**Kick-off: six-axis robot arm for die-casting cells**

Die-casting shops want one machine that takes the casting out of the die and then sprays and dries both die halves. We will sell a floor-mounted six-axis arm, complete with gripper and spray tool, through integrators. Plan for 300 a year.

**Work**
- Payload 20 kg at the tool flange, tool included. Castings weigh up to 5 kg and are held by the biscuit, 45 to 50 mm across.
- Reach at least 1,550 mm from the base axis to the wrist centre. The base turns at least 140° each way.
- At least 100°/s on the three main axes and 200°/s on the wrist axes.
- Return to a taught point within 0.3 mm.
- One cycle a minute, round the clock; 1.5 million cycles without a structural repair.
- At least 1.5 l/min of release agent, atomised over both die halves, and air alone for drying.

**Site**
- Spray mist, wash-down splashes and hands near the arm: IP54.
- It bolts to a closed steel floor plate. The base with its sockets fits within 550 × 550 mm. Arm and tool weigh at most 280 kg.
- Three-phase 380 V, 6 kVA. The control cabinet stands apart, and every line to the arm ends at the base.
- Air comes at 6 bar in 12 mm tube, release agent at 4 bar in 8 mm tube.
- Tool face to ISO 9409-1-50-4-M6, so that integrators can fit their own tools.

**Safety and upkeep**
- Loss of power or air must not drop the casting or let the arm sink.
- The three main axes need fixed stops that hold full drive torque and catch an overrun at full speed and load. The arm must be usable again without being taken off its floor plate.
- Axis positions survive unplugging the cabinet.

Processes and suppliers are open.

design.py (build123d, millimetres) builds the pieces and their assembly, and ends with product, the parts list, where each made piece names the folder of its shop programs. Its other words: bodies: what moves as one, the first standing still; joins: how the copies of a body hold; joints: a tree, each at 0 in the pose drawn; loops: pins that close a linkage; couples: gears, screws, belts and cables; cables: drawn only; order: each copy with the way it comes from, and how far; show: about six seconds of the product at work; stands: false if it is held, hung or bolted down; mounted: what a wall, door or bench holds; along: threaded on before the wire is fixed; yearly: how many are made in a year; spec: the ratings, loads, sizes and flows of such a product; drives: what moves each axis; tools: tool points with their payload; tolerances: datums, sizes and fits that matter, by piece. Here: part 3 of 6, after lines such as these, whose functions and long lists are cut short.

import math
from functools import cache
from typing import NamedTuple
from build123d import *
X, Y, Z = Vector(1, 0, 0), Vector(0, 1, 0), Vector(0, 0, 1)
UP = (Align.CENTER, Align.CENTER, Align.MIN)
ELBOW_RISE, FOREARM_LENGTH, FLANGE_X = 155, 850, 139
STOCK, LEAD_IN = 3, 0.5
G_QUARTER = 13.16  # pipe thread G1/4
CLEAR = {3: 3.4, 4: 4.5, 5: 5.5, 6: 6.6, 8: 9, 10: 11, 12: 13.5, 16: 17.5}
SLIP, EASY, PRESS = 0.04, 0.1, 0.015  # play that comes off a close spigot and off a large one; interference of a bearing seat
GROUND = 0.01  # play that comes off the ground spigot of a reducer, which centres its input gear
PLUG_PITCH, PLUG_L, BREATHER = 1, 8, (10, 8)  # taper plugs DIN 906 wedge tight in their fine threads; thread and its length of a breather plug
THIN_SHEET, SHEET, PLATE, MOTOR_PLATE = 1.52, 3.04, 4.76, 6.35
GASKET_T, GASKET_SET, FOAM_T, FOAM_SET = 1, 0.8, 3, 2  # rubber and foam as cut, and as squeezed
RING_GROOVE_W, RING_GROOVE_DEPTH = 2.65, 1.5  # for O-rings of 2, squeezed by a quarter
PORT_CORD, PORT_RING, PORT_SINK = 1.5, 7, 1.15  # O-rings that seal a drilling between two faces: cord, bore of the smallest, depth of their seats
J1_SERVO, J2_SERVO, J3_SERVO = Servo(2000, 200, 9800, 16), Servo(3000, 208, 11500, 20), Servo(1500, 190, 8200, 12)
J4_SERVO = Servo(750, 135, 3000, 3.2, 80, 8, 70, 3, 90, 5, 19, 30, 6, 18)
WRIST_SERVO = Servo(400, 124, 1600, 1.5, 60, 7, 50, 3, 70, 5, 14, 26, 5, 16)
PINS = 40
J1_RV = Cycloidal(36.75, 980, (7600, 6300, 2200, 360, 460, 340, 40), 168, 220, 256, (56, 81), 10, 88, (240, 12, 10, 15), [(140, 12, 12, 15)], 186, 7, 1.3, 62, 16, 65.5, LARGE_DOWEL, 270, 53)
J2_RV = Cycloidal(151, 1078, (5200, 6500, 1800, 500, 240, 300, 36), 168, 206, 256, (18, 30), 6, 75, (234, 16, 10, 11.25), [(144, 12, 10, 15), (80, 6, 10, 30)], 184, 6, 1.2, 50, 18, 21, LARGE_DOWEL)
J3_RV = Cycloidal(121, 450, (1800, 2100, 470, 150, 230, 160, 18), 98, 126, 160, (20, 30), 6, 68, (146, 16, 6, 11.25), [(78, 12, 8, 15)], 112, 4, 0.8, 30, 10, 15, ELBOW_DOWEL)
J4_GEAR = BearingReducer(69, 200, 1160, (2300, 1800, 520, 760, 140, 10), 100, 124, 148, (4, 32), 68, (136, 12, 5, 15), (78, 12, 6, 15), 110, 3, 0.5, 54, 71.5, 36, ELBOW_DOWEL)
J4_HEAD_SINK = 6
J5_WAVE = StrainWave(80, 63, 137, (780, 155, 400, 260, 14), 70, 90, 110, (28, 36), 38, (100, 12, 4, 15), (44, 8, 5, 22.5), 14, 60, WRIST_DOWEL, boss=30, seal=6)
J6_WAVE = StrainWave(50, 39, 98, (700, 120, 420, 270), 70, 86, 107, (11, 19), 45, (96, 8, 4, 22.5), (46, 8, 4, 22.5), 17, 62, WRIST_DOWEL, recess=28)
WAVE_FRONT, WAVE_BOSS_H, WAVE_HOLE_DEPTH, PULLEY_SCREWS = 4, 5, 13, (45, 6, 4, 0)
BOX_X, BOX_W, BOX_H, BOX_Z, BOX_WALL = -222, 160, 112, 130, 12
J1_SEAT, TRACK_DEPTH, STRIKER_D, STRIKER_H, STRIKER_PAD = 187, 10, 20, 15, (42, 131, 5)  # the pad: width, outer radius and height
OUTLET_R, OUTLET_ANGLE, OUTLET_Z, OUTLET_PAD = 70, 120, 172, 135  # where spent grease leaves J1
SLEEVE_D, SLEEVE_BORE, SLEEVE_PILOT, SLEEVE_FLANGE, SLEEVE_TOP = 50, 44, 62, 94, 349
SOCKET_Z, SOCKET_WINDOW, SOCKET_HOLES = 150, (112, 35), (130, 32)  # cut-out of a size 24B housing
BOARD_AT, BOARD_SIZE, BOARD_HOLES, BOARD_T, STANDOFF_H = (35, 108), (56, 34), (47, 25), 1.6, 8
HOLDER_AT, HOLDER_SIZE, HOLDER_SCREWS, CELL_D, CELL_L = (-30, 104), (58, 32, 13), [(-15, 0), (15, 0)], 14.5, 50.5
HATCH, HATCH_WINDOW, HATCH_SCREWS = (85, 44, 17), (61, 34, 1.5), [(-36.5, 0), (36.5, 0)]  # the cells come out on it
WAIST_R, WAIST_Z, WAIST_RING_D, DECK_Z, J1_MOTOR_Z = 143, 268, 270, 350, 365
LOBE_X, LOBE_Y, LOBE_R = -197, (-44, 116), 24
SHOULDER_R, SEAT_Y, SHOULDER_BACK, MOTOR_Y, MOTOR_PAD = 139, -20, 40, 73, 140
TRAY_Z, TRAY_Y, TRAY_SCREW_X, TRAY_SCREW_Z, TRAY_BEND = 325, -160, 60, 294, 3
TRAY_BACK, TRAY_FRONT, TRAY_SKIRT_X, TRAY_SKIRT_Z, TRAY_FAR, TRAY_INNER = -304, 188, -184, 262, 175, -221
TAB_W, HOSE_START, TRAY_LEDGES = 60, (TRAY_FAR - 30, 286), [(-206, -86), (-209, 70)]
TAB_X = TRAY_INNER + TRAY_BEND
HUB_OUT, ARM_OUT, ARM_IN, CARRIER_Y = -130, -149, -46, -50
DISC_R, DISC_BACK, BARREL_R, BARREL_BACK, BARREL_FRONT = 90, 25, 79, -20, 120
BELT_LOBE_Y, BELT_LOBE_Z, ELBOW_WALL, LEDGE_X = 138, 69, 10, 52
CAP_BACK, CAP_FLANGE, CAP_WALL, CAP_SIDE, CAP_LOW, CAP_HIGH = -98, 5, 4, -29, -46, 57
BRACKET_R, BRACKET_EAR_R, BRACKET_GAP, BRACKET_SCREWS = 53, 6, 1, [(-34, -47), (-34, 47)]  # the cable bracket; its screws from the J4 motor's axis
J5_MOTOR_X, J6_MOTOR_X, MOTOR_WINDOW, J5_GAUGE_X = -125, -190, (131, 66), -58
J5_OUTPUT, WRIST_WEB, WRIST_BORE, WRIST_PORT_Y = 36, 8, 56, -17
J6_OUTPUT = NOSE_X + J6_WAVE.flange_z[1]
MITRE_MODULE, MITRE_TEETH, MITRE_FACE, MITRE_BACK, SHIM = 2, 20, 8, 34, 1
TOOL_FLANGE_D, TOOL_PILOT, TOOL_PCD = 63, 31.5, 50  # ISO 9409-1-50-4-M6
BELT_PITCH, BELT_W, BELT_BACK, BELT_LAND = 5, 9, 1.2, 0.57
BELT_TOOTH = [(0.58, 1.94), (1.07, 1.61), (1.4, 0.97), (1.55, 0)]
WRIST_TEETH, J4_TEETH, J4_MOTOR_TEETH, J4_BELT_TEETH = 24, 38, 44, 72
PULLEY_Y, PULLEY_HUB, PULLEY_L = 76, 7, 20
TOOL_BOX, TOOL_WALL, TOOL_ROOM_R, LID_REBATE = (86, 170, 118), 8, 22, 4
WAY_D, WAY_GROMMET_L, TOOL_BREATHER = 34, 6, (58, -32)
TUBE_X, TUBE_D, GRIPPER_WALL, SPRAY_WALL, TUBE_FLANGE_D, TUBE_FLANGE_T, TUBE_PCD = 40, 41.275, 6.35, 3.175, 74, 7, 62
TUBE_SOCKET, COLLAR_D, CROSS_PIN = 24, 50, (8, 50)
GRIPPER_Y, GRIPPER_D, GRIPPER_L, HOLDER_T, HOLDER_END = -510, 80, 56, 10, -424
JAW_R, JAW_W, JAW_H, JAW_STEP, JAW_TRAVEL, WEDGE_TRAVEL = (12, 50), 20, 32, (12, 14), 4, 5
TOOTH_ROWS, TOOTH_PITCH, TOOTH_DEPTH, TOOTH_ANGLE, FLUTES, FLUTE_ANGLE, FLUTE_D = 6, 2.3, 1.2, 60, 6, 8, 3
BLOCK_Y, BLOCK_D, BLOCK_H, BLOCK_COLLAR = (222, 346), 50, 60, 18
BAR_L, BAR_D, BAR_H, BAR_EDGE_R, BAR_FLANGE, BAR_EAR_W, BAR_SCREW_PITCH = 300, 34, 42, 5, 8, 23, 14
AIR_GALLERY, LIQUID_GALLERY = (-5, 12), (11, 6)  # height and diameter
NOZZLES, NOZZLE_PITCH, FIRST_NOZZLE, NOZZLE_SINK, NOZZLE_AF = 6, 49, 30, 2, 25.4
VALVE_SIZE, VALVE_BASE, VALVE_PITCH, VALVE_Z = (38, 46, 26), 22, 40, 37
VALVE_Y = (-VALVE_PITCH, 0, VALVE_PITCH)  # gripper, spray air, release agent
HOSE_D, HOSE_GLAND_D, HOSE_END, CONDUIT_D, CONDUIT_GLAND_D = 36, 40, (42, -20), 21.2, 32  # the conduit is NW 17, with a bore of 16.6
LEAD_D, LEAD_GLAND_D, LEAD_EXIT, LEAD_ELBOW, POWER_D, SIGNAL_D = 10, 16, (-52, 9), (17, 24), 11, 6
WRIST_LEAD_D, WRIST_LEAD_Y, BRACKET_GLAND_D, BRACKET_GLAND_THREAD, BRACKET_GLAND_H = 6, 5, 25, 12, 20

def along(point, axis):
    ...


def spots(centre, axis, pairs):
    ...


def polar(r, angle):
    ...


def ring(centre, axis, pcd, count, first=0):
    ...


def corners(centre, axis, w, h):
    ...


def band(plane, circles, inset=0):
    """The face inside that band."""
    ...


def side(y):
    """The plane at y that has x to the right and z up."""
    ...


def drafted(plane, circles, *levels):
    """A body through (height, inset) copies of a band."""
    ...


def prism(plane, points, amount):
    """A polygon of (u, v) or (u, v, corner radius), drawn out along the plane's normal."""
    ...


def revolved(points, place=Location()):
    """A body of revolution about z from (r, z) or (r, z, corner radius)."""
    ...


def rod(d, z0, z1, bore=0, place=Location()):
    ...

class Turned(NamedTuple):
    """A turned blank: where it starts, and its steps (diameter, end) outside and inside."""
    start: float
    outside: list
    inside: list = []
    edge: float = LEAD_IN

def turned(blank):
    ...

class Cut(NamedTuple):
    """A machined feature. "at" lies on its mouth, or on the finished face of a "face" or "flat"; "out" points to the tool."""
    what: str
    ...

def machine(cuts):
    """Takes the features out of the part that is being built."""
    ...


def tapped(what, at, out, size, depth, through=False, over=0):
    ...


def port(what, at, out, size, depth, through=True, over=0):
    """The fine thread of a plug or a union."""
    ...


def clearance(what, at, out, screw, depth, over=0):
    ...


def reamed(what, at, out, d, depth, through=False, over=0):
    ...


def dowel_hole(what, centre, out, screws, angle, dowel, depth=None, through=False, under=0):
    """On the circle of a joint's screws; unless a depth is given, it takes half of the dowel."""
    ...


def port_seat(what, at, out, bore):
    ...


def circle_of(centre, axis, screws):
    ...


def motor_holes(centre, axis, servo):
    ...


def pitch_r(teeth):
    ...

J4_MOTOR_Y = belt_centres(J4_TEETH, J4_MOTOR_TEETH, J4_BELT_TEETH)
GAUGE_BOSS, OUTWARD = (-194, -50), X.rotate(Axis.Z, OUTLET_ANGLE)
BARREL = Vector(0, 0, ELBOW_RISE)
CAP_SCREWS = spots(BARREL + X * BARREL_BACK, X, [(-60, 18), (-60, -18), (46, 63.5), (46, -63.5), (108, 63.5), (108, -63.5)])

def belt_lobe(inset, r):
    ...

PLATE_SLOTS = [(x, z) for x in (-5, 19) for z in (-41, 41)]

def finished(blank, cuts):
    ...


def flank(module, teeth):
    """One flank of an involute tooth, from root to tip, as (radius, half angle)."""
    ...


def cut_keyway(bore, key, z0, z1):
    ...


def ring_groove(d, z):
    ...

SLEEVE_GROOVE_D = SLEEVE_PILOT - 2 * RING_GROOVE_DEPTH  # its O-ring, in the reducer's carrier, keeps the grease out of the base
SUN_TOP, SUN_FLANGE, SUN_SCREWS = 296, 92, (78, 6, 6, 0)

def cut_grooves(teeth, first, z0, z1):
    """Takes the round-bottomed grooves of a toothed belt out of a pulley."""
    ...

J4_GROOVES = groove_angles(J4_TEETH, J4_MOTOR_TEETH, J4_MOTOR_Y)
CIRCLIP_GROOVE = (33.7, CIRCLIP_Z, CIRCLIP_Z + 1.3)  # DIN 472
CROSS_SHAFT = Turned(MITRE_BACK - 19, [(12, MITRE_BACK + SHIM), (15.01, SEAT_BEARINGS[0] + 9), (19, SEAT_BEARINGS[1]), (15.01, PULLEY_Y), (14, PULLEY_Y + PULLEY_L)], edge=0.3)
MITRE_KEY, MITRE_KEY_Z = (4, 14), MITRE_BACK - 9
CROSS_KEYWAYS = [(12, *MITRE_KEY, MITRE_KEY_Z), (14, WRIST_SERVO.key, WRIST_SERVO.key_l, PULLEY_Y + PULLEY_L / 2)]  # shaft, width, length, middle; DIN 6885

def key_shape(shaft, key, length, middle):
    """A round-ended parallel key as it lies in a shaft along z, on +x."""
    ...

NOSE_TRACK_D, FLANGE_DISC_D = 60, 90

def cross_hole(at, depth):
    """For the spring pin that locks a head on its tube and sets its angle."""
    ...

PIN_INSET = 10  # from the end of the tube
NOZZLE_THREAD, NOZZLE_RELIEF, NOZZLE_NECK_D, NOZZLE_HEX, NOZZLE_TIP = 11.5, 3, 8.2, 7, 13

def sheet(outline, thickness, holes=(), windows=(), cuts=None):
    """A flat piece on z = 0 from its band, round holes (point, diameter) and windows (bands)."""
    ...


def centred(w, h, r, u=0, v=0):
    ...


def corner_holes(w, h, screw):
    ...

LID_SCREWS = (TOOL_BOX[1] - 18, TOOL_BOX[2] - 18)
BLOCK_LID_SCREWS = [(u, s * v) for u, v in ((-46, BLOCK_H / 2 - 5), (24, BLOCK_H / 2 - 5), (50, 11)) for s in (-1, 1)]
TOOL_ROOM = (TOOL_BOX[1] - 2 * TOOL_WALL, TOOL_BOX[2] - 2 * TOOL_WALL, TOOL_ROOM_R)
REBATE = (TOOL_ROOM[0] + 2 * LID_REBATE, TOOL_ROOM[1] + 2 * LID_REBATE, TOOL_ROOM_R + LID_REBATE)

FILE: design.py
def make_lid_gasket():  # the lid bears on the rim, and squeezes it by a third in its rebate
    return sheet(centred(*REBATE), FOAM_T, windows=[centred(*TOOL_ROOM)])


def make_spray_block_lid():
    return sheet(centred(BLOCK_Y[1] - BLOCK_Y[0], BLOCK_H, 2), THIN_SHEET, [(p, CLEAR[4]) for p in BLOCK_LID_SCREWS])


CONNECTOR_PLATE_CUTS = {
    "socket": tapped("connector screws", corners((0, SOCKET_Z - BOX_Z, PLATE), Z, *SOCKET_HOLES), Z, 4, PLATE, True),
    "board": tapped("board pillars", corners((BOARD_AT[0], BOARD_AT[1] - BOX_Z, PLATE), Z, *BOARD_HOLES), Z, 3, PLATE, True),
    "hatch": tapped("battery hatch", spots((HOLDER_AT[0], HOLDER_AT[1] - BOX_Z, PLATE), Z, HATCH_SCREWS), Z, 4, PLATE, True),
}
HATCH_CUTS = {"holder": tapped("cell holder", spots(Z * PLATE, Z, HOLDER_SCREWS), Z, 3, PLATE, True)}


def make_connector_plate():
    windows = [centred(*SOCKET_WINDOW, 3, 0, SOCKET_Z - BOX_Z), centred(*HATCH_WINDOW, HOLDER_AT[0], HOLDER_AT[1] - BOX_Z)]
    return sheet(centred(BOX_W, BOX_H, 10), PLATE, corner_holes(BOX_W - 18, BOX_H - 18, 5), windows, CONNECTOR_PLATE_CUTS)


def make_battery_hatch():
    return sheet(centred(*HATCH), PLATE, [(p, CLEAR[4]) for p in HATCH_SCREWS], cuts=HATCH_CUTS)


def make_hatch_gasket():
    return sheet(centred(*HATCH), GASKET_T, [(p, CLEAR[4]) for p in HATCH_SCREWS], [centred(*HATCH_WINDOW)])


def make_connector_gasket():
    return sheet(centred(BOX_W - 1, BOX_H - 1, 9.5), GASKET_T, corner_holes(BOX_W - 18, BOX_H - 18, 5), [centred(BOX_W - 2 * BOX_WALL, BOX_H - 2 * BOX_WALL, 10)])


def tension_slots(points):
    return [[(u - 2.5, v, CLEAR[5] / 2), (u + 2.5, v, CLEAR[5] / 2)] for u, v in points]


def plate_cuts(servo):
    return {"motor": tapped("motor screws", motor_holes((0, 0, MOTOR_PLATE), Z, servo), Z, servo.screw, MOTOR_PLATE, True)}


J4_PLATE_CUTS = plate_cuts(J4_SERVO) | {"bracket": tapped("cable bracket screws", spots(Z * MOTOR_PLATE, Z, BRACKET_SCREWS), Z, 4, MOTOR_PLATE, True)}


def make_j4_motor_plate():
    return sheet(centred(84, 114, 16), MOTOR_PLATE, [((0, 0), J4_SERVO.pilot + 0.4)], tension_slots((p.X, p.Y) for p in corners((0, 0, 0), Z, 40, 98)), J4_PLATE_CUTS)


def make_cable_bracket():  # it holds the wrist leads on the axis of J4, and stands between their slack and the belt
    axis, window = (-J4_MOTOR_Y, 0), J4_SERVO.frame + 2 * BRACKET_GAP
    outline = [(*axis, BRACKET_R), *[(*p, BRACKET_EAR_R) for p in BRACKET_SCREWS]]
    return sheet(outline, SHEET, [(axis, BRACKET_GLAND_D + 0.5), *[(p, CLEAR[4]) for p in BRACKET_SCREWS]], [centred(window, window, 2)])


def make_wrist_motor_plate():
    outline = [(26, 44, 5), (-9, 44, 5), (-26, 27, 5), (-26, -27, 5), (-9, -44, 5), (26, -44, 5)]
    return sheet(outline, MOTOR_PLATE, [((0, 0), WRIST_SERVO.pilot + 0.4)], tension_slots(PLATE_SLOTS), plate_cuts(WRIST_SERVO))


TRAY_EDGE = TRAY_Y + SHEET + TRAY_BEND
TRAY_DECK = [(TRAY_BACK, TRAY_EDGE), (TRAY_FRONT, TRAY_EDGE), (TRAY_FRONT, TRAY_EDGE + 4), (100, -68), (TRAY_INNER, -68), (TRAY_INNER, -28), (LOBE_X - 2, -6), (LOBE_X - 2, 86),
             (TRAY_INNER, 108), (TRAY_INNER, TRAY_FAR), (TRAY_BACK, TRAY_FAR)]
TRAY_EYE = WAIST_R + 3


def make_hose_tray():
    under, outer = TRAY_Z - SHEET, TRAY_BEND + SHEET
    with BuildPart() as tray:
        with BuildSketch(Plane.XY.offset(under)):
            Polygon(*TRAY_DECK, align=None)
            Circle(TRAY_EYE, mode=Mode.SUBTRACT)
            with Locations(*TRAY_LEDGES):
                Circle(CLEAR[10] / 2, mode=Mode.SUBTRACT)
        extrude(amount=SHEET)
        skirt = [(TRAY_EDGE + 1, TRAY_Z), (TRAY_Y, TRAY_Z, outer), (TRAY_Y, TRAY_SKIRT_Z), (TRAY_Y + SHEET, TRAY_SKIRT_Z), (TRAY_Y + SHEET, under, TRAY_BEND), (TRAY_EDGE + 1, under)]
        add(prism(Plane.YZ.offset(TRAY_SKIRT_X), skirt, TRAY_FRONT - TRAY_SKIRT_X))
        tab = [(TRAY_INNER - 1, TRAY_Z), (TAB_X + SHEET, TRAY_Z, outer), (TAB_X + SHEET, HOSE_START[1]), (TAB_X, HOSE_START[1]), (TAB_X, under, TRAY_BEND), (TRAY_INNER - 1, under)]
        add(prism(side(TRAY_FAR), tab, TAB_W))  # tab for the hose gland
        add(rod(TAB_W, TAB_X, TAB_X + SHEET, place=along((0, *HOSE_START), X)))
        add(rod(HOSE_GLAND_D + 0.5, TAB_X - 1, TAB_X + 5, place=along((0, *HOSE_START), X)), mode=Mode.SUBTRACT)
        add([rod(CLEAR[10], TRAY_Y - 1, TRAY_Y + 5, place=along((s * TRAY_SCREW_X, 0, TRAY_SCREW_Z), Y)) for s in (-1, 1)], mode=Mode.SUBTRACT)
    return tray.part


CAP_OUTLINE = [(0, ELBOW_RISE, BELT_LOBE_Z), *belt_lobe(0, 18)[::3][::-1]]
CAP_HOOD = [(CAP_SIDE + 14, ELBOW_RISE + CAP_HIGH - 26, 14), (CAP_SIDE + 14, ELBOW_RISE + CAP_LOW + 12, 12), (BELT_LOBE_Y - 21, ELBOW_RISE + CAP_LOW + 10, 10),
            (BELT_LOBE_Y - 21, ELBOW_RISE + CAP_HIGH - 10, 10), (2, ELBOW_RISE + CAP_HIGH - 14, 14)]
CAP_CUTS = {
    "flange": Cut("flange", "flat", [(BARREL_BACK, 34, ELBOW_RISE)], X, (214, 144, 0), STOCK),
    "screws": clearance("screws", CAP_SCREWS, X, 4, CAP_FLANGE),
    "conduit": Cut("conduit gland", "bore", [BARREL + X * CAP_BACK], -X, CONDUIT_GLAND_D + 0.5, CAP_WALL + 1),
    "seat": Cut("seat of the lead gland", "drill", [BARREL + (*LEAD_EXIT, CAP_LOW - 2)], -Z, 30, 2, flat=True),
    "lead": Cut("lead gland", "drill", [BARREL + (*LEAD_EXIT, CAP_LOW)], -Z, LEAD_GLAND_D + 0.5, CAP_WALL + 1, through=True),
}


@cache
def cap_skin():
    with BuildPart() as skin:
        add(drafted(Plane.YZ, CAP_OUTLINE, (BARREL_BACK + 2, 0), (BARREL_BACK - CAP_FLANGE, 0.3)))
        add(drafted(Plane.YZ, CAP_HOOD, (BARREL_BACK - CAP_FLANGE + 1, -1.4), (CAP_BACK + 3, 0), (CAP_BACK, 3)))
    return skin.part


def cap_room():
    return drafted(Plane.YZ, CAP_HOOD, (BARREL_BACK + 3, CAP_WALL), (CAP_BACK + CAP_WALL + 2, CAP_WALL), (CAP_BACK + CAP_WALL, CAP_WALL + 2))


def make_rear_cap():
    with BuildPart() as cap:
        add(cap_skin())
        add(cap_room(), mode=Mode.SUBTRACT)
        machine(CAP_CUTS)
    return cap.part


def make_cap_gasket():
    outline, window = [(y, z - ELBOW_RISE, r - 0.5) for y, z, r in CAP_OUTLINE], [(y, z - ELBOW_RISE, r) for y, z, r in belt_lobe(ELBOW_WALL, 14)[::3][::-1]]
    return sheet(outline, GASKET_T, [((p.Y, p.Z - ELBOW_RISE), CLEAR[4]) for p in CAP_SCREWS], [[(0, 0, 56), *window]])


def make_battery_board():
    return sheet(centred(*BOARD_SIZE, 2), BOARD_T, [(p, 3.2) for p in corners((0, 0, 0), Z, *BOARD_HOLES)])


# ---------------------------------------------------------------- milled pieces of the tool

def milled(low, high, cuts):
    with BuildPart() as piece:
        with Locations(low):
            Box(*(Vector(high) - Vector(low)), align=Align.MIN)
        machine(cuts)
    return piece.part


BOX_HIGH = Vector(TOOL_BOX[0], TOOL_BOX[1] / 2, TOOL_BOX[2] / 2)
BOX_LOW = Vector(0, -BOX_HIGH.Y, -BOX_HIGH.Z)

VALVE_SCREWS = [(TOOL_WALL, y + s * 12, VALVE_Z) for y in VALVE_Y for s in (-1, 1)]
TOOL_BOX_CUTS = {
    "room": Cut("valve room", "pocket", [X * TOOL_BOX[0]], X, TOOL_ROOM, TOOL_BOX[0] - TOOL_WALL),
    "rebate": Cut("rebate of the lid's gasket", "pocket", [X * TOOL_BOX[0]], X, REBATE, FOAM_SET),
    "breather": port("breather for the valves' exhaust", [(0, *TOOL_BREATHER)], -X, BREATHER[0], TOOL_WALL),
    "lid": tapped("lid screws", corners(X * TOOL_BOX[0], X, *LID_SCREWS), X, 4, 10),
    "pilot": Cut("seat of the centring ring", "bore", [(0, 0, 0)], -X, TOOL_PILOT, 4, fit=True),
    "flange": clearance("flange screws", ring((0, 0, 0), X, TOOL_PCD, 4, 45), -X, 6, TOOL_WALL),
    "dowel": Cut("dowel", "ream", [(0, TOOL_PCD / 2, 0)], -X, 6, TOOL_WALL, through=True),
    "valves": tapped("valve screws", [(0, y, z) for _, y, z in VALVE_SCREWS], -X, 4, TOOL_WALL, True),
    "hose": Cut("hose gland", "bore", [(*HOSE_END, -BOX_HIGH.Z)], -Z, HOSE_GLAND_D + 0.5, TOOL_WALL + 1),
    **{f"way {s}": Cut("way into the tube", "bore", [(TUBE_X, s * BOX_HIGH.Y, 0)], Y * s, WAY_D, TOOL_WALL + 1) for s in (-1, 1)},
    **{f"tube {s}": tapped("tube flange screws", ring((TUBE_X, s * BOX_HIGH.Y, 0), Y, TUBE_PCD, 4, 45), Y * s, 5, TOOL_WALL, True) for s in (-1, 1)},
}


def make_tool_box():
    return milled(BOX_LOW, BOX_HIGH, TOOL_BOX_CUTS)


BLOCK_LOW, BLOCK_HIGH = Vector(-BLOCK_D / 2, BLOCK_Y[0] - BLOCK_COLLAR, -BLOCK_H / 2), Vector(BLOCK_D / 2, BLOCK_Y[1], BLOCK_H / 2)
BLOCK_MIDDLE, BLOCK_ROOM, SOCKET_END = sum(BLOCK_Y) / 2, 80, BLOCK_LOW.Y + TUBE_SOCKET + 10
ROOM_END, AIR_RING = BLOCK_MIDDLE + 2 + BLOCK_ROOM / 2, 14
BAR_SCREWS = corners(Y * BLOCK_Y[1], Y, BAR_SCREW_PITCH, BLOCK_H - 10)
AIR_PORT, LIQUID_PORT = (Vector(0, BLOCK_Y[1], z) for z, _ in (AIR_GALLERY, LIQUID_GALLERY))
SPRAY_BLOCK_CUTS = {
    "collar": Cut("collar", "bore", [Y * BLOCK_LOW.Y], -Y, 82, BLOCK_COLLAR, island=COLLAR_D - 2),
    "socket": Cut("socket of the tube", "bore", [Y * BLOCK_LOW.Y], -Y, TUBE_D + 0.1, SOCKET_END - BLOCK_LOW.Y, fit=True),
    "way": Cut("way for the lines", "bore", [Y * SOCKET_END], -Y, WAY_D, 14),
    "room": Cut("room for the fittings", "pocket", [(BLOCK_D / 2, BLOCK_MIDDLE + 2, 0)], X, (BLOCK_ROOM, 42, 5), BLOCK_D - 10),
    "lid": tapped("lid screws", spots((BLOCK_D / 2, BLOCK_MIDDLE, 0), X, BLOCK_LID_SCREWS), X, 4, 10),
    "air seal": port_seat("the air port", [AIR_PORT], Y, AIR_RING),
    "liquid seal": port_seat("the liquid port", [LIQUID_PORT], Y, PORT_RING),
    "air": tapped("air port", [AIR_PORT], Y, G_QUARTER, BLOCK_Y[1] - ROOM_END, True),
    "liquid": tapped("liquid port", [LIQUID_PORT], Y, 6, BLOCK_Y[1] - ROOM_END, True),
    "bar": tapped("nozzle bar screws", BAR_SCREWS, Y, 4, 11),
    "lock": tapped("tube lock screws", [(0, BLOCK_Y[0] + 7, -BLOCK_H / 2)], -Z, 6, (BLOCK_H - TUBE_D) / 2 + 0.3, True),
    **cross_hole((BLOCK_D / 2, SOCKET_END - PIN_INSET, 0), BLOCK_D),
}


def make_spray_block():
    return milled(BLOCK_LOW, BLOCK_HIGH, SPRAY_BLOCK_CUTS)


# The bar's extrusion holds both galleries, and two ribs of which only the ears of the flange are left
BAR_SECTION = [(a * u, b * v, r)[:3 if r else 2] for a, b in ((1, 1), (-1, 1), (-1, -1), (1, -1))
               for u, v, r in [(BAR_D / 2, BAR_H / 2, BAR_EDGE_R), (BAR_EAR_W / 2, BAR_H / 2, 0), (BAR_EAR_W / 2, BLOCK_H / 2, 0)][::a * b]]
NOZZLE_RING, CHAMBER_D, CHAMBER_SINK, FEED_Z, PLUG_SINK = 21, 20, NOZZLE_SINK + NOZZLE_RELIEF, 8.5, 6


def nozzle_seats(way, sink=NOZZLE_SINK):
    return [Vector(way * (BAR_D / 2 - sink), FIRST_NOZZLE + k * NOZZLE_PITCH, 0) for k in range(NOZZLES)]


NOZZLE_BAR_CUTS = {
    **{f"edge {s}": Cut("rib behind the flange", "pocket", [(0, BAR_FLANGE + BAR_L / 2 + 5, s * BLOCK_H / 2)], Z * s, (BAR_D + 24, BAR_L + 10, 10), (BLOCK_H - BAR_H) / 2) for s in (-1, 1)},
    **{f"seats {s}": Cut("nozzle seats", "pocket", nozzle_seats(s, 0), X * s, (33, BAR_H + 16, 7), NOZZLE_SINK) for s in (-1, 1)},
    **{f"seals {s}": port_seat("a nozzle", nozzle_seats(s), X * s, NOZZLE_RING) for s in (-1, 1)},
    **{f"chambers {s}": Cut("liquid chambers", "bore", nozzle_seats(s), X * s, CHAMBER_D, NOZZLE_RELIEF) for s in (-1, 1)},
    **{f"feeds {s}": Cut("feeds from the liquid gallery", "drill", [p + Z * FEED_Z for p in nozzle_seats(s, CHAMBER_SINK)], X * s, 2.5, BAR_D / 2 - CHAMBER_SINK, through=True) for s in (-1, 1)},
    "nozzles": tapped("nozzles", nozzle_seats(1, CHAMBER_SINK), X, 10, BAR_D - 2 * CHAMBER_SINK, True),
    "air plug": tapped("plug of the air gallery", [(0, BAR_L, AIR_GALLERY[0])], Y, 14, PLUG_SINK + 12.5),
    "liquid plug": port("plug of the liquid gallery", [(0, BAR_L, LIQUID_GALLERY[0])], Y, 8, PLUG_SINK + 10, False),
    "screws": clearance("flange screws", corners((0, 0, 0), Y, BAR_SCREW_PITCH, BLOCK_H - 10), -Y, 4, BAR_FLANGE),
    "shield": tapped("holes for a splash shield", [(BAR_D / 2, BAR_FLANGE / 2 + 1, s * 11) for s in (-1, 1)], X, 3, 6),
}


def make_nozzle_bar():
    with BuildPart() as bar:
        add(prism(side(BAR_L), BAR_SECTION, BAR_L))
        add([rod(d, 0, BAR_L, place=along(Z * z, Y)) for z, d in (AIR_GALLERY, LIQUID_GALLERY)], mode=Mode.SUBTRACT)
        machine(NOZZLE_BAR_CUTS)
        with BuildSketch(Plane.YZ) as end:
            with Locations((BAR_L - BAR_H / 2, 0)):
                Rectangle(BAR_H, BLOCK_H, align=(Align.MIN, Align.CENTER))
                Circle(BAR_H / 2, mode=Mode.SUBTRACT)
        extrude(end.sketch, BAR_D, both=True, mode=Mode.SUBTRACT)
    return bar.part


POST_Y = HOLDER_END - TUBE_SOCKET - 6
GRIPPER_SCREWS, HOLDER_LOCK_Y = (62, 3, 6, 30), HOLDER_END - 5.5
HOLDER_PLATE = [(GRIPPER_Y, 0, GRIPPER_D / 2), (HOLDER_END, -COLLAR_D / 2, 0), (HOLDER_END, COLLAR_D / 2, 0)]
HOLDER_POST = [(TUBE_X, 0, COLLAR_D / 2), (-5, COLLAR_D / 2, 0), (-5, -COLLAR_D / 2, 0)]
HOLDER_CUTS = {
    "socket": Cut("socket of the tube", "bore", [(TUBE_X, HOLDER_END, 0)], Y, TUBE_D + 0.1, TUBE_SOCKET, fit=True),
    "way": Cut("way for the air lines", "bore", [(TUBE_X, HOLDER_END - TUBE_SOCKET, 0)], Y, WAY_D, HOLDER_END - TUBE_SOCKET - POST_Y + 1),
    "screws": clearance("gripper screws", circle_of(Y * GRIPPER_Y, X, GRIPPER_SCREWS), -X, 6, HOLDER_T),
    "lock": tapped("tube lock screw", [Y * HOLDER_LOCK_Y], -X, 6, TUBE_X - TUBE_D / 2 + 0.5, True),
    **cross_hole((TUBE_X + COLLAR_D / 2, HOLDER_END - TUBE_SOCKET + PIN_INSET, 0), TUBE_X + COLLAR_D / 2),
}


def make_gripper_holder():
    with BuildPart() as holder:
        extrude(band(Plane.YZ, HOLDER_PLATE), HOLDER_T, dir=X)
        extrude(band(side(HOLDER_END), HOLDER_POST), HOLDER_END - POST_Y, dir=-Y)
        split(bisect_by=Plane.YZ)
        machine(HOLDER_CUTS)
    return holder.part


# Rows and flutes leave hard points on the step, which bite into the wet biscuit. With a friction of 0.4 on the jaws' 1500 N they hold 600 N
# along it and 14 N m about it; a casting of 5 kg pulls with 180 N in an emergency stop, and turns with 7.4 N m from 150 off the biscuit.
JAW_SCREWS, GRIP_R, GRIP_Z = (32, 42), JAW_R[0] + JAW_STEP[0], JAW_H - JAW_STEP[1]
JAW_LOW, JAW_HIGH = Vector(JAW_R[0], -JAW_W / 2, 0), Vector(JAW_R[1], JAW_W / 2, JAW_H)
JAW_CUTS = {
    "flutes": Cut("flutes between the points", "drill", [(*polar(GRIP_R - 0.5, FLUTE_ANGLE * (k - (FLUTES - 1) / 2)), JAW_H) for k in range(FLUTES)], Z, FLUTE_D, JAW_STEP[1]),
    "step": Cut("step that grips the biscuit", "bore", [(0, 0, JAW_H)], Z, 2 * GRIP_R, JAW_STEP[1]),
    "heads": Cut("counterbores", "drill", [(r + 1, 0, JAW_H) for r in JAW_SCREWS], Z, 9, 20, flat=True),
    "screws": clearance("screws", [(r + 1, 0, 0) for r in JAW_SCREWS], -Z, 5, JAW_H - 20),
}


def make_gripper_jaw():
    flank_h = (TOOTH_DEPTH + 1) * math.tan(math.radians(TOOTH_ANGLE))
    with BuildPart() as jaw:
        add(milled(JAW_LOW, JAW_HIGH, JAW_CUTS))
        with Locations(*[Z * (GRIP_Z + k * TOOTH_PITCH) for k in range(TOOTH_ROWS)]):
            Cone(GRIP_R + TOOTH_DEPTH, GRIP_R - 1, flank_h, align=UP, mode=Mode.SUBTRACT)
    return jaw.part


# ---------------------------------------------------------------- bought: servo motors, their insides

def body_end(servo):
    return round(servo.length - 0.33 * servo.frame)


def socket_at(servo):
    """Where the hybrid plug stands on the motor's +y side: its place along z, its foot and its top."""
    if servo.frame < 70:
        return servo.length - 10, 18, 30
    return body_end(servo) - 0.22 * servo.frame, servo.frame / 2, servo.frame / 2 + (52 if servo.frame > 100 else 11)


def servo_housing(servo):
    f, end, half = servo.frame, body_end(servo), servo.frame / 2
    with BuildPart() as housing:
        with BuildSketch():
            Rectangle(f, f)
            RegularPolygon(0.66 * f, 4, major_radius=False, mode=Mode.INTERSECT)
        extrude(amount=servo.flange)
        with BuildSketch(Plane.XY.offset(servo.flange)) as section:
            Rectangle(f, f)
            with GridLocations(f, f, 2, 2):
                RectangleRounded(0.34 * f, 0.34 * f, 0.06 * f, mode=Mode.SUBTRACT)
            chamfer([v for v in section.vertices() if max(abs(v.X), abs(v.Y)) > half - 0.01], 0.03 * f)
        extrude(amount=end - servo.flange)
        ribs = end - 0.3 * f - servo.flange - 3
        with PolarLocations(half, 4):  # cooling grooves
            with Locations(*[(0, s * 0.2 * f, servo.flange + 3) for s in (-1, 1)]):
                Box(0.08 * f, 0.09 * f, ribs, align=UP, mode=Mode.SUBTRACT)
        if f > 100:  # encoder cap
            add(drafted(Plane.XY, [(*polar(0.39 * f, 22.5 + 45 * k), 0.12 * f) for k in range(8)], (end, 0), (servo.length - 7, 2), (servo.length, 8)))
        else:
            add(revolved([(0, end), (0.4 * f, end), (0.37 * f, servo.length, 0.06 * f), (0, servo.length)]))
        add(revolved([(0, -servo.pilot_h), (servo.pilot / 2 - LEAD_IN, -servo.pilot_h), (servo.pilot / 2, LEAD_IN - servo.pilot_h), (servo.pilot / 2, 0), (0, 0)]))
        if f > 100:
            add(ring_groove(servo.pilot, -3.6), mode=Mode.SUBTRACT)
        z, foot, top = socket_at(servo)
        r = min(0.15 * f, 20)
        add(revolved([(0, foot - 2), (r, foot - 2), (r, foot + 0.5 * (top - foot)), (0.62 * r, foot + 0.72 * (top - foot)), (0.62 * r, top, 1.5), (0, top)], along((0, 0, z), Y)))
        add([rod(0.84 * f, servo.flange + 2, end - 5), rod(0.62 * f, end, servo.length - 4), rod(servo.shaft + 3.1, -servo.pilot_h, end)], mode=Mode.SUBTRACT)
        machine({"screws": clearance("screws", motor_holes((0, 0, 0), Z, servo), -Z, servo.screw, servo.flange)})
    return housing.part


def stack_end(servo):
    return body_end(servo) - 0.3 * servo.frame


def servo_stator(servo):
    f, start, end = servo.frame, servo.flange + 3, stack_end(servo)
    head = 0.07 * f  # winding heads
    return revolved([(0.29 * f, start), (0.38 * f, start), (0.38 * f, start + head), (0.42 * f, start + head), (0.42 * f, end - head), (0.38 * f, end - head), (0.38 * f, end), (0.29 * f, end),
                     (0.29 * f, end - head), (0.26 * f, end - head), (0.26 * f, start + head), (0.29 * f, start + head)])


def servo_keyway(servo):
    return servo.shaft, servo.key, servo.key_l, 2 + servo.key_l / 2 - servo.shaft_l


def servo_rotor(servo):
    head = 0.07 * servo.frame
    with BuildPart() as rotor:
        add(turned(Turned(-servo.shaft_l, [(servo.shaft, -servo.pilot_h - 2), (servo.shaft + 3, servo.flange + 3 + head), (0.52 * servo.frame - 1.2, stack_end(servo) - head), (servo.shaft + 3, servo.length - 10)])))
        add(key_shape(*servo_keyway(servo)), mode=Mode.SUBTRACT)
        if servo.frame > 100:
            add(rod(6, -servo.shaft_l, 18 - servo.shaft_l), mode=Mode.SUBTRACT)
    return rotor.part


def servo_brake(servo):
    return rod(0.76 * servo.frame, stack_end(servo) + 3, body_end(servo) - 5, servo.shaft + 3.6)


def servo_encoder(servo):
    return rod(0.5 * servo.frame, body_end(servo), servo.length - 8, servo.shaft + 3.6)


def make_j1_motor_housing():
    return servo_housing(J1_SERVO)


def make_j1_motor_stator():
    return servo_stator(J1_SERVO)


def make_j1_motor_rotor():
    return servo_rotor(J1_SERVO)


def make_j1_motor_brake():
    return servo_brake(J1_SERVO)


def make_j1_motor_encoder():
    return servo_encoder(J1_SERVO)


def make_j2_motor_housing():
    return servo_housing(J2_SERVO)


def make_j2_motor_stator():
    return servo_stator(J2_SERVO)


def make_j2_motor_rotor():
    return servo_rotor(J2_SERVO)


def make_j2_motor_brake():
    return servo_brake(J2_SERVO)


def make_j2_motor_encoder():
    return servo_encoder(J2_SERVO)


def make_j3_motor_housing():
    return servo_housing(J3_SERVO)


def make_j3_motor_stator():
    return servo_stator(J3_SERVO)


def make_j3_motor_rotor():
    return servo_rotor(J3_SERVO)


def make_j3_motor_brake():
    return servo_brake(J3_SERVO)


def make_j3_motor_encoder():
    return servo_encoder(J3_SERVO)


def make_j4_motor_housing():
    return servo_housing(J4_SERVO)


def make_j4_motor_stator():
    return servo_stator(J4_SERVO)


def make_j4_motor_rotor():
    return servo_rotor(J4_SERVO)


def make_j4_motor_brake():
    return servo_brake(J4_SERVO)


def make_j4_motor_encoder():
    return servo_encoder(J4_SERVO)


def make_wrist_motor_housing():
    return servo_housing(WRIST_SERVO)


def make_wrist_motor_stator():
    return servo_stator(WRIST_SERVO)


def make_wrist_motor_rotor():
    return servo_rotor(WRIST_SERVO)


def make_wrist_motor_brake():
    return servo_brake(WRIST_SERVO)


def make_wrist_motor_encoder():
    return servo_encoder(WRIST_SERVO)


# ---------------------------------------------------------------- bought: cycloidal reducers, their insides

def levels(rv):
    """Where the output flange ends, how thick a disc is, and where the holding flange begins."""
    disc = (rv.length - rv.front - 46) / 2
    return rv.front + 19, disc, rv.front + 20.5 + 2 * disc


CENTRE_BEARING = (60, 78, 10)  # it comes in the J1 carrier, and bears the weight of input gear and centre gear
CENTRE_BEARING_Z = levels(J1_RV)[2] + 3


def ring_pins(rv, count, z0, z1):
    with BuildSketch(Plane.XY.offset(z0)) as pins:
        with PolarLocations(rv.pin_circle / 2, count):
            Circle(rv.pin / 2)
    extrude(pins.sketch, z1 - z0)


def cycloidal_case(rv):
    first, _, second = levels(rv)
    screw, flange = rv.case_screws[2], rv.flange_z[1] - rv.flange_z[0]
    with BuildPart() as case:
        add(turned(Turned(rv.front, [(rv.body - EASY, rv.flange_z[0]), (rv.flange, rv.flange_z[1]), (rv.body - GROUND, rv.length)], [(rv.pin_circle, rv.length)], 0.8)))
        ring_pins(rv, PINS, first, second)
        add(ring_groove(rv.body, rv.flange_z[1] + 2), mode=Mode.SUBTRACT)
        machine({"screws": clearance("case screws", circle_of((0, 0, rv.flange_z[0]), Z, rv.case_screws), -Z, screw, flange),
                 "dowel": dowel_hole("the case", Z * rv.flange_z[1], Z, rv.case_screws, rv.case_dowel, rv.dowel, flange, True)})
    return case.part


def carrier_threads(rv):
    return [(p, screws[2]) for screws in rv.carrier_screws for p in circle_of((0, 0, 0), Z, screws)]


def cycloidal_carrier(rv):
    first, _, second = levels(rv)
    with BuildPart() as carrier:
        add([turned(Turned(0, [(rv.output - EASY, 5), (rv.output, first)])), rod(rv.output, second, second + 13)])
        with Locations((0, rv.crank_r, first), (0, -rv.crank_r, first)):  # posts between the flanges
            Cylinder(rv.crank, second - first, align=UP)
        with Locations((rv.crank_r, 0, first - 10), (-rv.crank_r, 0, first - 10)):
            Cylinder(rv.crank / 2 + 0.05, rv.length, align=UP, mode=Mode.SUBTRACT)
        add(rod(rv.bore + 9.1, 0, rv.length) if rv.bore else rod(rv.sun + 3, second - 1, rv.length), mode=Mode.SUBTRACT)
        add([rod(d, 0, first - 3, place=Pos(p)) for p, d in carrier_threads(rv)], mode=Mode.SUBTRACT)
        machine({"dowel": dowel_hole("the carrier", (0, 0, 0), -Z, rv.carrier_screws[0], 0, rv.dowel, rv.dowel[1] / 2 + 1)})
        if rv.bore:  # seat of the input gear's bearing with its relief, and the grease outlet
            add([rod(CENTRE_BEARING[1], CENTRE_BEARING_Z, rv.length), rod(70, second, rv.length), rod(6, 0, first, place=Pos(OUTWARD * OUTLET_R))], mode=Mode.SUBTRACT)
        else:  # grease outlet
            add(rod(10, 0, first), mode=Mode.SUBTRACT)
    return carrier.part


def lobes(rv, pins):
    """The face of a disc: its lobes lie one pin radius inside the path that the pins take as seen from it."""
    r, e, points, count = rv.pin_circle / 2, rv.throw, [], 10 * (pins - 1)
    for t in (2 * math.pi * k / count for k in range(count)):
        turn, fast = complex(math.cos(t), math.sin(t)), complex(math.cos(pins * t), math.sin(pins * t))
        normal = r * turn - e * pins * fast
        p = r * turn - e * fast - (rv.pin / 2 + 0.15) * normal / abs(normal)
        points.append((p.real, p.imag))
    with BuildSketch() as face:
        with BuildLine():
            Spline(*points, periodic=True)
        make_face()
    return face.sketch


def cycloidal_disc(rv):
    e = rv.throw
    with BuildPart() as disc:
        with BuildSketch():
            add(lobes(rv, PINS))
            Circle(rv.sun / 2 + e + 1.5, mode=Mode.SUBTRACT)
            with PolarLocations(rv.crank_r, 2):
                Circle(0.8 * rv.crank + 0.05, mode=Mode.SUBTRACT)
            with PolarLocations(rv.crank_r, 2, 90):
                Circle(rv.crank + e + 1, mode=Mode.SUBTRACT)
        extrude(amount=levels(rv)[1])
    return disc.part


def cycloidal_crank(rv):
    first, disc, second = levels(rv)
    with BuildPart() as crank:
        add(rod(rv.crank, first - 9.8, second + 15))
        for x, z in ((rv.throw, first + 0.5), (-rv.throw, first + 1 + disc)):  # eccentrics
            add(rod(1.6 * rv.crank, z, z + disc, place=Pos(x, 0, 0)))
        add(rod(2 * rv.crank_r - rv.sun - 0.4, second + 14, second + 23))  # planet gear, at its pitch circle
    return crank.part


def sun_start(rv):
    return levels(rv)[2] + 14


def cycloidal_input(rv, servo):
    tip = MOTOR_Y - CARRIER_Y - servo.shaft_l
    with BuildPart() as gear:
        add(turned(Turned(sun_start(rv), [(rv.sun, tip - 4), (36, tip + servo.shaft_l - 7)], [(CLEAR[6], tip), (servo.shaft, tip + servo.shaft_l - 7)])))
        cut_keyway(servo.shaft, servo.key, tip, tip + servo.shaft_l)
    return gear.part


def make_j1_reducer_input_gear():
    rv, top = J1_RV, SUN_TOP - J1_SEAT
    return finished(Turned(CENTRE_BEARING_Z - 1, [(CENTRE_BEARING[0] - SLIP, CENTRE_BEARING_Z + CENTRE_BEARING[2]), (rv.sun, top - 6), (SUN_FLANGE, top)], [(rv.bore, top)]),
                    {"screws": clearance("screws", circle_of((0, 0, top), Z, SUN_SCREWS), Z, 6, 6)})


def make_j2_reducer_input_gear():
    return cycloidal_input(J2_RV, J2_SERVO)


def make_j3_reducer_input_gear():
    return cycloidal_input(J3_RV, J3_SERVO)


def main_bearing(rv):
    return rod(rv.pin_circle, 0, 10, rv.output + 0.1)


def lip_seal(bore, outside, width):
    """A rotary shaft seal, its back on z = 0."""
    r, wall = bore / 2, (outside - bore) / 8
    return revolved([(r + wall, 0), (outside / 2, 0), (outside / 2, width), (outside / 2 - wall, width), (outside / 2 - wall, 1.5), (r + 2 * wall, 1.5), (r + 1.5 * wall, width - 1), (r + wall / 2, width - 1), (r, width - 2.5), (r + wall, 2)])


def o_ring(bore, cord=2):
    with BuildPart() as rubber:
        Torus(bore / 2 + cord / 2, cord / 2)
    return rubber.part


def make_j1_reducer_case():
    return cycloidal_case(J1_RV)


def make_j1_reducer_carrier():
    return cycloidal_carrier(J1_RV)


def make_j1_cycloid_disc():
    return cycloidal_disc(J1_RV)


def make_j1_reducer_crankshaft():
    return cycloidal_crank(J1_RV)


def make_j1_main_bearing():
    return main_bearing(J1_RV)


def make_j1_oil_seal():
    return lip_seal(J1_RV.output, J1_RV.pin_circle, 8)


def make_j1_o_ring():
    return o_ring(J1_RV.body - 2 * RING_GROOVE_DEPTH)


def make_j2_reducer_case():
    return cycloidal_case(J2_RV)


def make_j2_reducer_carrier():
    return cycloidal_carrier(J2_RV)


def make_j2_cycloid_disc():
    return cycloidal_disc(J2_RV)


def make_j2_reducer_crankshaft():
    return cycloidal_crank(J2_RV)


def make_j2_main_bearing():
    return main_bearing(J2_RV)


def make_j2_oil_seal():
    return lip_seal(J2_RV.output, J2_RV.pin_circle, 8)


def make_j2_o_ring():
    return o_ring(J2_RV.body - 2 * RING_GROOVE_DEPTH)


def make_j3_reducer_case():
    return cycloidal_case(J3_RV)


def make_j3_reducer_carrier():
    return cycloidal_carrier(J3_RV)


def make_j3_cycloid_disc():
    return cycloidal_disc(J3_RV)


def make_j3_reducer_crankshaft():
    return cycloidal_crank(J3_RV)


def make_j3_main_bearing():
    return main_bearing(J3_RV)


def make_j3_oil_seal():
    return lip_seal(J3_RV.output, J3_RV.pin_circle, 8)


def make_j3_o_ring():
    return o_ring(J3_RV.body - 2 * RING_GROOVE_DEPTH)


J4_PINS, J4_DISC_Z, J4_DISC_T, J4_FLANGES, J4_POSTS, J4_ECCENTRIC = J4_GEAR.ratio + 1, (22.5, 34.5), 11, (22, 46, 64), (41, 6, 12), 58  # the posts: radius, count, diameter


def make_j4_reducer_case():
    gear, (front, back) = J4_GEAR, J4_GEAR.flange_z
    mouths = circle_of(Z * front, Z, gear.case_screws)
    with BuildPart() as case:
        add(turned(Turned(front, [(gear.flange, back), (gear.body - SLIP, gear.length)], [(gear.pin_circle, gear.length)])))
        ring_pins(gear, J4_PINS, *J4_FLANGES[:2])
        machine({"heads": Cut("counterbores", "bore", mouths, -Z, 9.5, J4_HEAD_SINK), "screws": clearance("case screws", mouths, -Z, gear.case_screws[2], back - front),
                 "dowels": reamed("dowel holes", ring(Z * front, Z, gear.case_screws[0], 6), -Z, gear.dowel[0], back - front, True)})
    return case.part


def make_j4_reducer_output():
    gear, (first, second, end), (r, count, d) = J4_GEAR, J4_FLANGES, J4_POSTS
    with BuildPart() as output:
        add([turned(Turned(0, [(gear.output - SLIP, 3), (gear.output, first)], [(gear.shaft + 0.1, first)])), rod(gear.output, second, end, gear.shaft + 0.1)])
        add([rod(d, first, second, place=Pos(p)) for p in ring((0, 0, 0), Z, 2 * r, count)])
        add([rod(gear.output_screws[2], 0, WAVE_HOLE_DEPTH, place=Pos(p)) for p in circle_of((0, 0, 0), Z, gear.output_screws)], mode=Mode.SUBTRACT)
        add(rod(gear.dowel[0], 0, WAVE_HOLE_DEPTH, place=Pos(gear.output_screws[0] / 2, 0, 0)), mode=Mode.SUBTRACT)
    return output.part


def make_j4_cycloid_disc():
    r, count, d = J4_POSTS
    with BuildPart() as disc:
        with BuildSketch():
            add(lobes(J4_GEAR, J4_PINS))
            Circle(J4_ECCENTRIC / 2 + 0.05, mode=Mode.SUBTRACT)
            with PolarLocations(r, count):
                Circle(d / 2 + J4_GEAR.throw + 0.1, mode=Mode.SUBTRACT)
        extrude(amount=J4_DISC_T)
    return disc.part


def make_j4_reducer_input_shaft():
    gear = J4_GEAR
    with BuildPart() as shaft:
        add(turned(Turned(3, [(gear.shaft, gear.shaft_end)])))
        add([rod(J4_ECCENTRIC, z, z + J4_DISC_T, place=Pos(way * gear.throw, 0, 0)) for way, z in zip((1, -1), J4_DISC_Z)])
        add([rod(gear.bore, 0, gear.shaft_end)] + [rod(4, -11, 0, place=Pos(p)) for p in circle_of(Z * gear.shaft_end, Z, PULLEY_SCREWS)], mode=Mode.SUBTRACT)
    return shaft.part


def make_j4_main_bearing():
    return main_bearing(J4_GEAR)


def make_j4_oil_seal():
    return lip_seal(J4_GEAR.output, J4_GEAR.pin_circle, 6)


# ---------------------------------------------------------------- bought: strain wave reducers

def wave_housing(unit):
    with BuildPart() as housing:
        rear = [(unit.body - SLIP, unit.length)]
        inside = [(unit.body - 5, 16 + unit.seal), (unit.output - 4, unit.length - 4), (unit.shaft + 0.1, unit.length)]
        add(turned(Turned(WAVE_FRONT, [(unit.body, unit.flange_z[0]), (unit.flange, unit.flange_z[1]), *rear], inside)))
        machine({"screws": clearance("case screws", circle_of((0, 0, unit.flange_z[0]), Z, unit.case_screws), -Z, unit.case_screws[2], unit.flange_z[1] - unit.flange_z[0]),
                 "dowels": reamed("dowel holes", ring(Z * unit.flange_z[0], Z, unit.case_screws[0], 1), -Z, unit.dowel[0], unit.flange_z[1] - unit.flange_z[0], True)})
    return housing.part


def wave_bearing(unit):
    return rod(unit.body - 5, WAVE_FRONT + unit.seal, 16 + unit.seal, unit.output + 0.1)


def wave_output(unit):
    """The output flange with the flexspline cup behind it."""
    cup, floor, end = unit.output - 4.6, 15.5 + unit.seal, unit.length - 5
    with BuildPart() as output:
        inside = [(unit.recess, 3.5)] * bool(unit.recess) + [(0, floor), (cup - 2.4, end)]
        boss = [(unit.boss - SLIP / 2, 0)] * bool(unit.boss)
        add(turned(Turned(-WAVE_BOSS_H * len(boss), [*boss, (unit.output, floor), (cup, end)], inside, 0.4)))
        add([rod(unit.output_screws[2], 0, WAVE_HOLE_DEPTH, place=Pos(p)) for p in circle_of((0, 0, 0), Z, unit.output_screws)], mode=Mode.SUBTRACT)
        add(rod(unit.dowel[0], 0, WAVE_HOLE_DEPTH, place=Pos(unit.output_screws[0] / 2, 0, 0)), mode=Mode.SUBTRACT)
    return output.part


def wave_generator(unit, keyway, stub=()):
    with BuildPart() as generator:
        add(turned(Turned(unit.length - 16, [(unit.output - 7.6, unit.length - 5), (unit.shaft, unit.shaft_end), *stub])))
        add(key_shape(*keyway), mode=Mode.SUBTRACT)
    return generator.part


def make_j5_wave_generator():
    return wave_generator(J5_WAVE, (*CROSS_KEYWAYS[1][:3], CROSS_KEYWAYS[1][3] - J5_OUTPUT))


def make_j6_wave_generator():
    return wave_generator(J6_WAVE, (12, *MITRE_KEY, J6_OUTPUT - MITRE_KEY_Z), [(12, J6_OUTPUT - CROSS_SHAFT.start - 1)])


def make_j5_reducer_housing():
    return wave_housing(J5_WAVE)


def make_j5_crossed_roller_bearing():
    return wave_bearing(J5_WAVE)


def make_j5_oil_seal():
    return lip_seal(J5_WAVE.output, J5_WAVE.body - 5, J5_WAVE.seal)


def make_j5_reducer_output():
    return wave_output(J5_WAVE)


def make_j6_reducer_housing():
    return wave_housing(J6_WAVE)


def make_j6_crossed_roller_bearing():
    return wave_bearing(J6_WAVE)


def make_j6_reducer_output():
    return wave_output(J6_WAVE)


# ---------------------------------------------------------------- bought: belts, pulleys and gears

def belt(first, second, centres):
    """A toothed belt round pulleys at the origin and on +x, centred on z = 0."""
    r1, r2 = pitch_r(first), pitch_r(second)
    a = math.asin((r1 - r2) / centres)
    run, bend = centres * math.cos(a), r2 * (math.pi - 2 * a)

    def point(s, h):
        if s < run:
            return (r1 + h) * math.sin(a) + s * math.cos(a), (r1 + h) * math.cos(a) - s * math.sin(a)
        if s < run + bend:
            t = math.pi / 2 - a - (s - run) / r2
            return centres + (r2 + h) * math.cos(t), (r2 + h) * math.sin(t)
        s -= run + bend
        if s < run:
            return centres + (r2 + h) * math.sin(a) - s * math.cos(a), -(r2 + h) * math.cos(a) - s * math.sin(a)
        t = a - math.pi / 2 - (s - run) / r1
        return (r1 + h) * math.cos(t), (r1 + h) * math.sin(t)

    tooth = [(-u, depth) for u, depth in BELT_TOOTH[::-1]] + BELT_TOOTH
    teeth = round((2 * run + bend + r1 * (math.pi + 2 * a)) / BELT_PITCH)
    with BuildPart() as loop:
        with BuildSketch():
            add(band(Plane.XY, [(0, 0, r1 + BELT_BACK), (centres, 0, r2 + BELT_BACK)]))
            Polygon(*[point((k + 0.5) * BELT_PITCH + u, -BELT_LAND - depth) for k in range(teeth) for u, depth in tooth][::-1], align=None, mode=Mode.SUBTRACT)
        extrude(amount=BELT_W / 2, both=True)
    return loop.part


def make_j4_belt():
    return belt(J4_TEETH, J4_MOTOR_TEETH, J4_MOTOR_Y)


def make_j5_belt():
    return belt(WRIST_TEETH, WRIST_TEETH, -J5_MOTOR_X)


def make_j6_belt():
    return belt(WRIST_TEETH, WRIST_TEETH, -J6_MOTOR_X)


def pulley(teeth, first, servo, flanged=True):
    """A pulley with its hub on z = 0, and a set screw over the key."""
    over = 2 * (pitch_r(teeth) - BELT_LAND)
    with BuildPart() as wheel:
        rim = [(over + 5, PULLEY_HUB + 1), (over, PULLEY_L - 1), (over + 5, PULLEY_L)] if flanged else [(over, PULLEY_L)]
        add(turned(Turned(0, [(servo.shaft + 16, PULLEY_HUB), *rim], [(servo.shaft, PULLEY_L)], 0.3)))
        cut_grooves(teeth, first, PULLEY_HUB + flanged, PULLEY_L - flanged)
        cut_keyway(servo.shaft, servo.key, 0, PULLEY_L)
        add(rod(4, 0, servo.shaft + 4, place=along((0, 0, 4), X)), mode=Mode.SUBTRACT)
    return wheel.part


def make_wrist_pulley():
    return pulley(WRIST_TEETH, 180 / WRIST_TEETH, WRIST_SERVO)


def make_driven_pulley():  # without flanges: the belt slides onto it, and the motor's pulley guides the belt
    return pulley(WRIST_TEETH, 180 / WRIST_TEETH, WRIST_SERVO, False)


def make_j4_motor_pulley():
    return pulley(J4_MOTOR_TEETH, J4_GROOVES[1], J4_SERVO)

def make_mitre_gear():
    """A straight bevel gear with its cone's apex at the origin and its hub toward +z; a tooth stands a quarter pitch from +x."""
    cone, root = MITRE_MODULE * MITRE_TEETH / 2 * math.sqrt(2), 1.25 * MITRE_MODULE
    near, lean = 1 - MITRE_FACE / cone, math.sqrt(0.5)

    def on_back_cone(r, angle):
        return Vector(lean * r, 0, lean * (2 * cone - r)).rotate(Axis.Z, math.degrees(angle) / lean + 90 / MITRE_TEETH)

    line = flank(MITRE_MODULE, MITRE_TEETH / lean)
    line[0] = (line[0][0] - 0.4, line[0][1])
    heel = [on_back_cone(r, a) for r, a in line] + [on_back_cone(r, -a) for r, a in line[::-1]]
    middle = Vector(1, 0, 1).normalized().rotate(Axis.Z, 90 / MITRE_TEETH)
    heel = [p * (cone / p.dot(middle)) for p in heel]
    with BuildPart() as tooth:
        loft([Face(Wire.make_polygon([p * k for p in heel])) for k in (near, 1)])
    r, z = lean * (cone - root), lean * (cone + root)
    with BuildPart() as gear:
        add(revolved([(6, near * z), (near * r, near * z), (r, z), (r - 2, z + 2), (13, z + 2), (13, MITRE_BACK), (6, MITRE_BACK)]))
        with PolarLocations(0, MITRE_TEETH):
            add(tooth.part)
        cut_keyway(12, MITRE_KEY[0], 0, MITRE_BACK)
        add(rod(4, 0, 14, place=along((0, 0, MITRE_KEY_Z + 3), X)), mode=Mode.SUBTRACT)
    return gear.part


def make_mitre_shim():  # chosen from 0.8 to 1.2 to set the gear's mounting distance
    return rod(18, 0, SHIM, 12.1)


def make_large_motor_key():
    return key_shape(*servo_keyway(J1_SERVO))


def make_j4_motor_key():
    return key_shape(*servo_keyway(J4_SERVO))


def make_pulley_key():
    return key_shape(*CROSS_KEYWAYS[1][:3], 0)


def make_mitre_key():
    return key_shape(*CROSS_KEYWAYS[0])


# ---------------------------------------------------------------- bought: bearings, seals and fittings, mostly

def bearing_ring(bore, outside, width, inner, ball=0):
    middle = (bore + outside) / 2 - (outside - bore) / 6
    with BuildPart() as race:
        add(turned(Turned(0, [(middle, width)], [(bore, width)], 0.3) if inner else Turned(0, [(outside, width)], [(middle + 0.1, width)], 0.3)))
        if ball:
            with Locations((0, 0, width / 2)):
                Torus(middle / 2, ball / 2 + 0.05 * (not inner), mode=Mode.ADD if inner else Mode.SUBTRACT)
    return race.part


def make_thin_bearing_inner():
    return bearing_ring(80, 100, 10, True, 4)


def make_thin_bearing_outer():
    return bearing_ring(80, 100, 10, False, 4)


def make_centre_bearing_inner():
    return bearing_ring(*CENTRE_BEARING, True, 4)


def make_centre_bearing_outer():
    return bearing_ring(*CENTRE_BEARING, False, 4)


def make_shaft_bearing_inner():
    return bearing_ring(15, 32, 9, True)


def make_shaft_bearing_outer():
    return bearing_ring(15, 32, 9, False)


def make_circlip():
    with BuildPart() as clip:
        add(rod(CIRCLIP_GROOVE[0], 0, 1.2, 27.5))
        with Locations((15, 0, 0)):
            Box(10, 6, 4, mode=Mode.SUBTRACT)
    return clip.part


def make_sleeve_seal():
    return lip_seal(SLEEVE_D, 72, 8)


def make_cross_shaft_seal():
    return lip_seal(15, 32, 7)


def make_nose_seal():
    return lip_seal(NOSE_TRACK_D, 75, 8)


def make_motor_o_ring():
    return o_ring(J1_SERVO.pilot - 2 * RING_GROOVE_DEPTH)


def make_sleeve_o_ring():
    return o_ring(SLEEVE_GROOVE_D)


def grommet(d, length, lines, squeeze=1, flange=1.5):
    """It is pressed into a bore of d up to its flange on z = 0, and seals round lines (x, y, diameter)."""
    r = d / 2 + squeeze
    with BuildPart() as rubber:
        add(revolved([(0, -length), (d / 2 - 0.3, -length), (r, 2 - length), (r, 0), (r + 1.5, 0), (r + 1.5, flange, 1), (0, flange)]))
        add([rod(line, -length, flange, place=Pos(x, y, 0)) for x, y, line in lines], mode=Mode.SUBTRACT)
    return rubber.part
